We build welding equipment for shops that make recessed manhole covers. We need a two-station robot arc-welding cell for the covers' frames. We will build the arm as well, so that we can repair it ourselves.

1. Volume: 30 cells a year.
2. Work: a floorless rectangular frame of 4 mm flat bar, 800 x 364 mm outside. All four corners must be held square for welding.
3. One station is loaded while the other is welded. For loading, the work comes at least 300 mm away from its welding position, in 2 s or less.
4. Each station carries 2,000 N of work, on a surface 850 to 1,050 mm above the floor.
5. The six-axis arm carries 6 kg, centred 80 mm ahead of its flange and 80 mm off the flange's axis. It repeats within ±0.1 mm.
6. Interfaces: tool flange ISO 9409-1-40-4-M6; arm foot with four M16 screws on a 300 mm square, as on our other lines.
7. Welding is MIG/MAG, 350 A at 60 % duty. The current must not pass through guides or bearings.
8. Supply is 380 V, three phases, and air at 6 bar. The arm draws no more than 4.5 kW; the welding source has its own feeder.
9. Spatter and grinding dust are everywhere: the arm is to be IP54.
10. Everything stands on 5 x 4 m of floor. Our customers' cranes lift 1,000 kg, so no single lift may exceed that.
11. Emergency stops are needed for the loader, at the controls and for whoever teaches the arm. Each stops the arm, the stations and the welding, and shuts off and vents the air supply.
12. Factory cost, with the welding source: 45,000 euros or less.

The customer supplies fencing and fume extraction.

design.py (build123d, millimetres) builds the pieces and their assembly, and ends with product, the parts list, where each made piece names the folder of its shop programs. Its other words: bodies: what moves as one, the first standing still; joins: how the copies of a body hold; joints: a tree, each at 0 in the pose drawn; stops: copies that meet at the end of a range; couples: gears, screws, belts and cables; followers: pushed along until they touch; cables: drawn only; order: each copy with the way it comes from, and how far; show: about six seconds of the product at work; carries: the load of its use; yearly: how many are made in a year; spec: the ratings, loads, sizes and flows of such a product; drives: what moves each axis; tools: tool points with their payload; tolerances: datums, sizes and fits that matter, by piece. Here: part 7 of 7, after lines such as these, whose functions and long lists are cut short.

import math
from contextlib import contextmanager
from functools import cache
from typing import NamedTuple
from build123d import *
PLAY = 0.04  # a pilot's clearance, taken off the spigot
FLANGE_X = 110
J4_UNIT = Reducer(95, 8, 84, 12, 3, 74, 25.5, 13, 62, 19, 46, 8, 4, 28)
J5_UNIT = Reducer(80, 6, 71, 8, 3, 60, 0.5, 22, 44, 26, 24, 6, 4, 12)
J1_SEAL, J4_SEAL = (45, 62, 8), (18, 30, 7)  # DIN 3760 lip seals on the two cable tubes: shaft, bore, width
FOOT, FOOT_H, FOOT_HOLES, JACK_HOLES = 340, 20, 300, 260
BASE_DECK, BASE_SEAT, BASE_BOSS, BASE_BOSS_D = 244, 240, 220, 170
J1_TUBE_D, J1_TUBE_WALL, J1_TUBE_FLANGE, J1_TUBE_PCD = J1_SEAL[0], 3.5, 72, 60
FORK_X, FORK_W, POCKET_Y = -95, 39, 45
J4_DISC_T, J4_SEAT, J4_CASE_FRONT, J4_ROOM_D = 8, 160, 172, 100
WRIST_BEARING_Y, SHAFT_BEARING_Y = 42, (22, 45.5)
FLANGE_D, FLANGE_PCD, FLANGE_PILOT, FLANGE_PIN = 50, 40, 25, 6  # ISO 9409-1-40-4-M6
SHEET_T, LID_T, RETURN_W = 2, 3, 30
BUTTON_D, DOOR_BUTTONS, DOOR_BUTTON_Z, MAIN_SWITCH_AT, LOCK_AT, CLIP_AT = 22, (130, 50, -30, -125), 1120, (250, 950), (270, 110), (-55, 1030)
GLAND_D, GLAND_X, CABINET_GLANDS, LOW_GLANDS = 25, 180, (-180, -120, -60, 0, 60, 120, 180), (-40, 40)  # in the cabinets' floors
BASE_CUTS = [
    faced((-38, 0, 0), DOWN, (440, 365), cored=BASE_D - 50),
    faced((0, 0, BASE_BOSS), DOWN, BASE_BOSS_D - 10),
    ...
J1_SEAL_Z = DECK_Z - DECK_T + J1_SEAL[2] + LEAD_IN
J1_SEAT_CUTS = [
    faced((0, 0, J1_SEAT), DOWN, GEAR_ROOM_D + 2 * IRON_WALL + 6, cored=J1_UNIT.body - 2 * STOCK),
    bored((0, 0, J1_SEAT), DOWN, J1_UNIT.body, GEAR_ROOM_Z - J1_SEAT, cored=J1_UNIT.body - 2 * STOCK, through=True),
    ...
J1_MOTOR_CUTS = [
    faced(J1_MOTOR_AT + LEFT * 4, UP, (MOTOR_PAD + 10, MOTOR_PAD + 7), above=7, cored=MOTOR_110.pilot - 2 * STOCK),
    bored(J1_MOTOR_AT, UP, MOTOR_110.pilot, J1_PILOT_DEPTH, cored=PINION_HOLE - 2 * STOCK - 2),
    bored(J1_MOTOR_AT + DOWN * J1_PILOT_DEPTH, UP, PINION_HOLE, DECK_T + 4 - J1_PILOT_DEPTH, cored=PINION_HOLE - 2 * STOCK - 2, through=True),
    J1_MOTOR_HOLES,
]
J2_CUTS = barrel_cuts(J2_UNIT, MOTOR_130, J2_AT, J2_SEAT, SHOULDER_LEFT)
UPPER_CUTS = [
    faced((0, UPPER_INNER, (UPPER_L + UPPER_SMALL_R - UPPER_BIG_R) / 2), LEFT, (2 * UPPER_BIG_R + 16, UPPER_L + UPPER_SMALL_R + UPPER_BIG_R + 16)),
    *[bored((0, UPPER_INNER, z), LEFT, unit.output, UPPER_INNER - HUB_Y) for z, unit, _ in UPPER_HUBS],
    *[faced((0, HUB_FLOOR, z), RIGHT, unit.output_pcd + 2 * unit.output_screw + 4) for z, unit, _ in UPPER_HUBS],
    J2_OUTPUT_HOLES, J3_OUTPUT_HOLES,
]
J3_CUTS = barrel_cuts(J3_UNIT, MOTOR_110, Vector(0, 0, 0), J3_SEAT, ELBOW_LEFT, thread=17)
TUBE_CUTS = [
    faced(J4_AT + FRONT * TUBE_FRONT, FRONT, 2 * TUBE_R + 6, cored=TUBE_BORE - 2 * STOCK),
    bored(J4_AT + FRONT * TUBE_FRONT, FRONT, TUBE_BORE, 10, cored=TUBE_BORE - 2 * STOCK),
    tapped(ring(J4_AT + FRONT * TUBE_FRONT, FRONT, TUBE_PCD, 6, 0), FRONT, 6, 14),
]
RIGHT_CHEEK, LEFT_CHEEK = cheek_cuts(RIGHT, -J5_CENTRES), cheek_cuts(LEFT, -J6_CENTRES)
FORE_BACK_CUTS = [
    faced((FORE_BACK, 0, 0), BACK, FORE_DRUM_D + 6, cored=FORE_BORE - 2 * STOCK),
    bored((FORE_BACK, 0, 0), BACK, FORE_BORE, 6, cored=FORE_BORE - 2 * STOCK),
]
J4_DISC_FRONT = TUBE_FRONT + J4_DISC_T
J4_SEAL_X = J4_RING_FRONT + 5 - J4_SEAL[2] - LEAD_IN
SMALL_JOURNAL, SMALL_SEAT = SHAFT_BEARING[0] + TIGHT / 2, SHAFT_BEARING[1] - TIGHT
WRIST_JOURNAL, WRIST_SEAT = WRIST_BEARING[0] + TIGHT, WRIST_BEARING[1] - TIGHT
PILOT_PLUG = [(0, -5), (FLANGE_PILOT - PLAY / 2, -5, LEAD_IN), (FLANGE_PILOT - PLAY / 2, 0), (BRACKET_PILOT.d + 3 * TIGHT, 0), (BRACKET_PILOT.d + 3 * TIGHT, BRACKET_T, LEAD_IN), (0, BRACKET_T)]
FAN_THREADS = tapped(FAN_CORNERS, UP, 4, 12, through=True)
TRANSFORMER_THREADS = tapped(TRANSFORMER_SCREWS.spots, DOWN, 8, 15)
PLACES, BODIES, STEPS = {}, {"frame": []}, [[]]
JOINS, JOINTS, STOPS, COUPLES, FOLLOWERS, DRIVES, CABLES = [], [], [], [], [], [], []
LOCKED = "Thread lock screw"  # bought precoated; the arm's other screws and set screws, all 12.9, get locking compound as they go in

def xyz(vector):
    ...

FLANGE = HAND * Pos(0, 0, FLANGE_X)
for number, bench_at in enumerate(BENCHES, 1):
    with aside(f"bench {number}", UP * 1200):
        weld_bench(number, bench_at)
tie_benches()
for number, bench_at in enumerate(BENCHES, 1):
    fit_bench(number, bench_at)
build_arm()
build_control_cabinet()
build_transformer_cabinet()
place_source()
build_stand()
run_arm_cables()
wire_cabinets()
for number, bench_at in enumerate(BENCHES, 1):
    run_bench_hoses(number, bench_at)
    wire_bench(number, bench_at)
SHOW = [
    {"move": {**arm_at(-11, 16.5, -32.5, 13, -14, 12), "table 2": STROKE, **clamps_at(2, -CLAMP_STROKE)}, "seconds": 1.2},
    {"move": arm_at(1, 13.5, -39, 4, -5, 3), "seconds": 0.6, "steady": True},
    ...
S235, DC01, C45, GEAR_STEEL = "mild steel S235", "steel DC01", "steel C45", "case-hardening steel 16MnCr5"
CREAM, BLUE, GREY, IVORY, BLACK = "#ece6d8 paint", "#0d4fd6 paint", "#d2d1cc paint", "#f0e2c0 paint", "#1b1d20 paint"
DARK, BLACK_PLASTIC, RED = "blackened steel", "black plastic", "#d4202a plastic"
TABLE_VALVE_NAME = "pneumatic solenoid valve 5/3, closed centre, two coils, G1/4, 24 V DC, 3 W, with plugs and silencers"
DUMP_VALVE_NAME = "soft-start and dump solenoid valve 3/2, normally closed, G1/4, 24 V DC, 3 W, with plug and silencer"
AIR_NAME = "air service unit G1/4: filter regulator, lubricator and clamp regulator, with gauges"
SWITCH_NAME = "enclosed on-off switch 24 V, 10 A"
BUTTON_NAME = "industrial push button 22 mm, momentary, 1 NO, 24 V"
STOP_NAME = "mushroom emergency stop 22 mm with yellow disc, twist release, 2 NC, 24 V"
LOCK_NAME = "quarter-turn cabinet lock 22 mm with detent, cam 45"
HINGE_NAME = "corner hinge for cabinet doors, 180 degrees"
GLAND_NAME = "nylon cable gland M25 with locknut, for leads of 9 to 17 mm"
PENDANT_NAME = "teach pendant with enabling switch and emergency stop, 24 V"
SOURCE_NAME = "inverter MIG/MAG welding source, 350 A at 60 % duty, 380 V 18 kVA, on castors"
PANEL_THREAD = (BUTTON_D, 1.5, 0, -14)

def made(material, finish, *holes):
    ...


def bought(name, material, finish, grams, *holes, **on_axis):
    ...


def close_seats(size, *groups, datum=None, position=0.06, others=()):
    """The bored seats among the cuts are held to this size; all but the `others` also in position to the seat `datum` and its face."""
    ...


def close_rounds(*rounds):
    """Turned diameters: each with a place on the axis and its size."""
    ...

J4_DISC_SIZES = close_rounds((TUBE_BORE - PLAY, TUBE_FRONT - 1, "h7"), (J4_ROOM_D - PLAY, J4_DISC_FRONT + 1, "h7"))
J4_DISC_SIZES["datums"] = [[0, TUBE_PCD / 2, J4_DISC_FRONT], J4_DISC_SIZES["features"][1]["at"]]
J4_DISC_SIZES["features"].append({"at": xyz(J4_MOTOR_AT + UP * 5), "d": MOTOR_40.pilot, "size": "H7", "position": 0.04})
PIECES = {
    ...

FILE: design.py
    "Table valve plug": bought(TABLE_VALVE_NAME, "PA6", "#f0e6dc plastic", 20),
    "Table silencer": bought(TABLE_VALVE_NAME, "brass", "brass", 10),
    "Dump valve": bought(DUMP_VALVE_NAME, "aluminium", BLACK, 200),
    "Dump valve plug": bought(DUMP_VALVE_NAME, "PA6", "#f0e6dc plastic", 20),
    "Dump silencer": bought(DUMP_VALVE_NAME, "brass", "brass", 10),
    "Hand valve": bought("hand-lever pneumatic spool valve 5/2 with detent, G1/4, with two silencers and a plug", "aluminium", BLACK, 250),
    "Sensor box": bought("junction box for reed switches, 24 V, IP 67", "PA6", "#b9b9b4 plastic", 35),
    "Filter body": bought(AIR_NAME, "zinc", "#a39f94 paint", 1100),
    "Regulator body": bought(AIR_NAME, "zinc", "#a39f94 paint", 520),
    "Air tee": bought(AIR_NAME, "brass", "brass", 130),
    "Air knob": bought(AIR_NAME, "acetal (POM)", BLACK_PLASTIC, 60),
    "Air bowl": bought(AIR_NAME, "PC", BLACK_PLASTIC, 140),
    "Gauge": bought(AIR_NAME, "steel", BLACK, 70),
    "Gauge dial": bought(AIR_NAME, "PC", "white plastic", 5),
    "Gauge needle": bought(AIR_NAME, "PC", "#e8552a plastic", 0.2),
    "Switch box": bought(SWITCH_NAME, "ABS", "#ddd8c4 plastic", 600),
    "Switch front": bought(SWITCH_NAME, "ABS", "#e8752a plastic", 50),
    # Cabinets and button stand
    "Cabinet shell": made(DC01, GREY),
    "Cabinet roof": made(DC01, GREY),
    "Cabinet floor": made(DC01, GREY),
    "Cabinet foot": made(S235, BLUE),
    "Cabinet door": made(DC01, GREY),
    "Pendant hook": made(DC01, GREY),
    "Low shell": made(DC01, GREY),
    "Low roof": made(DC01, GREY),
    "Low floor": made(DC01, GREY),
    "Low panel": made(DC01, GREY),
    "Low skid": made(S235, GREY),
    "Stand foot": made(S235, IVORY),
    "Stand post": made(S235, IVORY),
    "Stand floor": made(DC01, IVORY),
    "Stand box": made(DC01, IVORY),
    # Bought for them
    "Button body": bought(BUTTON_NAME, "zinc", "chrome", 45, male=PANEL_THREAD),
    "Green button": bought(BUTTON_NAME, "PC", "#2fbf9a plastic", 3),
    "Red button": bought(BUTTON_NAME, "PC", RED, 3),
    "White button": bought(BUTTON_NAME, "PC", "white plastic", 3),
    "Black button": bought(BUTTON_NAME, "PC", BLACK_PLASTIC, 3),
    "Stop body": bought(STOP_NAME, "PA6", BLACK_PLASTIC, 42, male=PANEL_THREAD),
    "Stop head": bought(STOP_NAME, "PA6", RED, 14),
    "Stop disc": bought(STOP_NAME, "PVC", "#f2dc1e plastic", 4),
    "Panel nut": bought("panel nut M22 x 1.5", "zinc", "zinc steel", 7, female=(BUTTON_D, 1.5, -SHEET_T, -SHEET_T - 5)),
    "Cable grommet": bought("push-in rubber grommet for a 25 mm hole", "rubber EPDM", "black rubber", 3),
    "Cable gland": bought(GLAND_NAME, "PA6", "grey plastic", 19, male=(GLAND_D, 1.5, 0, -9)),
    "Gland nut": bought(GLAND_NAME, "PA6", "grey plastic", 3, female=(GLAND_D, 1.5, 0, 6)),
    "Clinch nut": {"bought": "CLINCH M4"},
    "Earth stud": {"bought": "STUD M6x16", "finish": GREY},
    "DIN rail": bought("DIN rail 35 x 7.5, EN 60715, 350 long", "steel", "zinc steel", 115),
    "Terminal strip": bought("strip of 24 clip-on terminal blocks 6 mm2, with fuses and earth terminals", "PA6", "grey plastic", 540),
    "Rail nut": {"bought": "ISO4032 M4"},
    "Toothed washer": bought("serrated lock washer DIN 6798 A, M6", "spring steel", "zinc steel", 0.4),
    "Earth nut": {"bought": "ISO4032 M6"},
    "Main switch": bought("main switch 32 A, 3-pole, padlockable, centre fixing 22 mm", "PA6", BLACK_PLASTIC, 260, male=PANEL_THREAD),
    "Lock barrel": bought(LOCK_NAME, "zinc", "chrome", 45, male=PANEL_THREAD),
    "Lock spindle": bought(LOCK_NAME, "zinc", "chrome", 18),
    "Lock cam": bought(LOCK_NAME, "steel", "zinc steel", 20),
    "Cable clip": bought("cable hook 30 x 56", "PA6", "#c9c7bd plastic", 12),
    "Fixed leaf": bought(HINGE_NAME, "zinc", "#e2e1dc paint", 130),
    "Door leaf": bought(HINGE_NAME, "zinc", "#e2e1dc paint", 75),
    "Filter vent": bought("snap-in filter vent 165, for a cut-out of 140", "ABS", "#ecebe6 plastic", 150),
    "Eye bolt": bought("forged lifting eye M12, 340 kg", "steel", "zinc steel", 163, male=(12, 1.75, 0, -20.5)),
    "Eye nut": {"bought": "ISO4032 M12"},
    "Pendant": bought(PENDANT_NAME, "ABS", "#f1f1f1 plastic", 1200),
    "Pendant screen": bought(PENDANT_NAME, "glass", "#8d8f6e plastic", 120),
    "Pendant keys": bought(PENDANT_NAME, "silicone", "#3f5468 plastic", 60),
    "Pendant strap": bought(PENDANT_NAME, "TPE", BLACK_PLASTIC, 60),
    "Pendant stop": bought(PENDANT_NAME, "PA6", RED, 14),
    "Pendant button": bought(PENDANT_NAME, "PA6", "#1f3a2a plastic", 2),
    "Fan": bought("mains axial fan 120 x 120 x 38, 230 V 20 W", "aluminium", BLACK, 550, FAN_THREADS),
    "Fan guard": bought("wire finger guard 120", "steel", "chrome", 45),
    "Transformer": bought("three-phase isolating transformer 380 / 220 V, 6 kVA", "steel", "#555a5e paint", 68000, TRANSFORMER_THREADS),
    "Source case": bought(SOURCE_NAME, "steel", "#e3e0d4 paint", 52000),
    "Source bezel": bought(SOURCE_NAME, "ABS", "#22242c plastic", 1500),
    "Source panel": bought(SOURCE_NAME, "steel", "#e0d2b8 paint", 500),
    "Source keys": bought(SOURCE_NAME, "PET", BLACK_PLASTIC, 20),
    "Source knob": bought(SOURCE_NAME, "ABS", BLACK_PLASTIC, 15),
    "Source button": bought(SOURCE_NAME, "ABS", BLACK_PLASTIC, 3),
    "Source lever": bought(SOURCE_NAME, "ABS", "#c3cfdf plastic", 40),
    "Source display": bought(SOURCE_NAME, "PC", RED, 10),
    "Source castor": bought(SOURCE_NAME, "steel", BLACK_PLASTIC, 400),
    "Source eye": bought(SOURCE_NAME, "steel", "zinc steel", 70),
}
for piece_name, entry in PIECES.items():
    if "bought" not in entry:
        entry["folder"] = piece_name.lower().replace(" ", "_")
SCREW_STANDARDS = {"Screw": ("ISO4762", DARK), LOCKED: ("ISO4762", DARK), "Bright screw": ("ISO4762", "zinc steel"), "Button screw": ("ISO7380", "zinc steel"), "Set screw": ("ISO4026", DARK)}
for piece_name in PLACES.keys() - PIECES.keys():
    screw_kind, screw_size = piece_name.rsplit(" ", 1)
    PIECES[piece_name] = {"bought": f"{SCREW_STANDARDS[screw_kind][0]} {screw_size}", "finish": SCREW_STANDARDS[screw_kind][1]}

product = {
    "name": "Two-station robot arm welding cell for recessed manhole covers",
    "yearly": 30,
    "pieces": dict(sorted(PIECES.items())),
    "bodies": BODIES,
    "joins": JOINS,
    "joints": JOINTS,
    "stops": STOPS,
    "couples": COUPLES,
    "followers": FOLLOWERS,
    "drives": DRIVES,
    "tools": [{"on": "Tool flange-1", "at": xyz(FLANGE.position), "payload_kg": 6}],
    # The controller's electronics, between the terminals, are left out. The rails:
    #   380 V, three phases, by the terminal strip, the main switch, 16 A fuses and the 6 kVA transformer to 220 V for six servo drivers and the fans;
    #   24 V, 10 A, fused, for brakes, valves, reed switches and buttons; 5 V from the drivers, and 3.6 V from the battery board, for the encoders;
    #   380 V, 32 A, on a feeder of its own, for the welding source.
    # Earth goes from the terminal strip to both cabinets, the door and the panel, and on 10 mm2 to the base, the mount plate and both benches.
    # Each motor has one hybrid cable (power, earth, brake, encoder) with a keyed plug. The phases of J1 and J2 (1.5 mm2, 18 A peak) and J3 (1.5 mm2, 15 A) take
    #   9 of the power socket's 40 A contacts; those of J4 to J6 (0.5 mm2, 3 A), the feeder's motor and its gas valve take 13 of its 10 A contacts.
    #   Encoders (24), their screens (6), brakes (12) and the collision switch (2) take 44 of the signal socket's 72.
    # The stop buttons on door, pendant and stand have two channels each. The safety relay opens the drivers' contactor, and the brakes fall in. It also cuts the coils
    #   of the table valves, which centre and hold each table where it is; the four dump valves, which vent the supply and the clamps; and, by its control lead,
    #   the welding source's stop input. Loss of the 24 V does the same, so the padlocked main switch locks off the air too.
    # Welding current, 350 A, comes on 70 mm2, outside the conduit, by the feeder and the torch cable. It returns on 70 mm2 by plate, two shoes and copper rail:
    #   shims and bushes insulate the plate from carriages, drive and bench, and the jaws from the clamps' slides.
    # The leads of the reed switches and of the collision switch, which are tied to the hoses and to the torch cable, are left out
    "cables": CABLES,
    "order": STEPS[0],
    "show": SHOW,
    "carries": [{"on": [f"Fixture plate-{n}"], "newtons": 2000} for n in (1, 2)],
    "tolerances": {
        "Base": close_seats("H8", BASE_CUTS),
        "Turret": close_seats("H8", J1_SEAT_CUTS[:4], J1_MOTOR_CUTS[:2], datum=J1_SEAT_CUTS[1], others=J2_CUTS),
        "Upper arm": close_seats("H8", UPPER_CUTS),
        "Elbow": close_seats("H8", J3_CUTS, datum=J3_CUTS[1], position=0.04, others=TUBE_CUTS),
        "Forearm": close_seats("H8", RIGHT_CHEEK, LEFT_CHEEK, datum=RIGHT_CHEEK[2], position=0.05, others=FORE_BACK_CUTS),
        "J1 tube": close_rounds((J1_TUBE_D - PLAY, J1_SEAL_Z - BASE_BOSS - 5, "h8")),
        "J4 motor disc": J4_DISC_SIZES,
        "J4 case": close_rounds((J4_ROOM_D, J4_DISC_FRONT + 2, "H8"), (J4_UNIT.body, J4_SEAT - 5, "H8")),
        "J4 ring": close_rounds((J4_SEAL[1], J4_SEAL_X + 3, "H8")),
        "Trunnion": close_rounds(*((SMALL_SEAT, z + 2, "JS7") for z in SHAFT_BEARING_Y), (WRIST_JOURNAL, WRIST_BEARING_Y + 3, "js6")),
        "Bevel shaft": close_rounds(*((SMALL_JOURNAL, z + 2, "js6") for z in SHAFT_BEARING_Y)),
        "Bearing cap": close_rounds((WRIST_SEAT, WRIST_BEARING_Y + 3, "JS7"), (J5_UNIT.body - PLAY, FORK_W + 3, "h7")),
        "Tool flange": close_rounds((FLANGE_PILOT, FLANGE_X - 3, "H7")),
        "Pilot plug": close_rounds((PILOT_PLUG[1][0], -2, "h7"), (PILOT_PLUG[3][0], 4, "js7")),
        "together": [["Base", "Mount plate"], ["Tie end", "Tie pad"]],
    },
    # Watts and IP number are the arm's alone: the welding source takes 18 kVA more, and the cabinets are IP 20
    "spec": {"grams": 1750000, "volts": 380, "watts": 4500, "ip": 54, "mates": [["Tool flange-1", f"PCD {FLANGE_PCD}"], ["Base-1", f"holes {FOOT_HOLES}"]]},
}
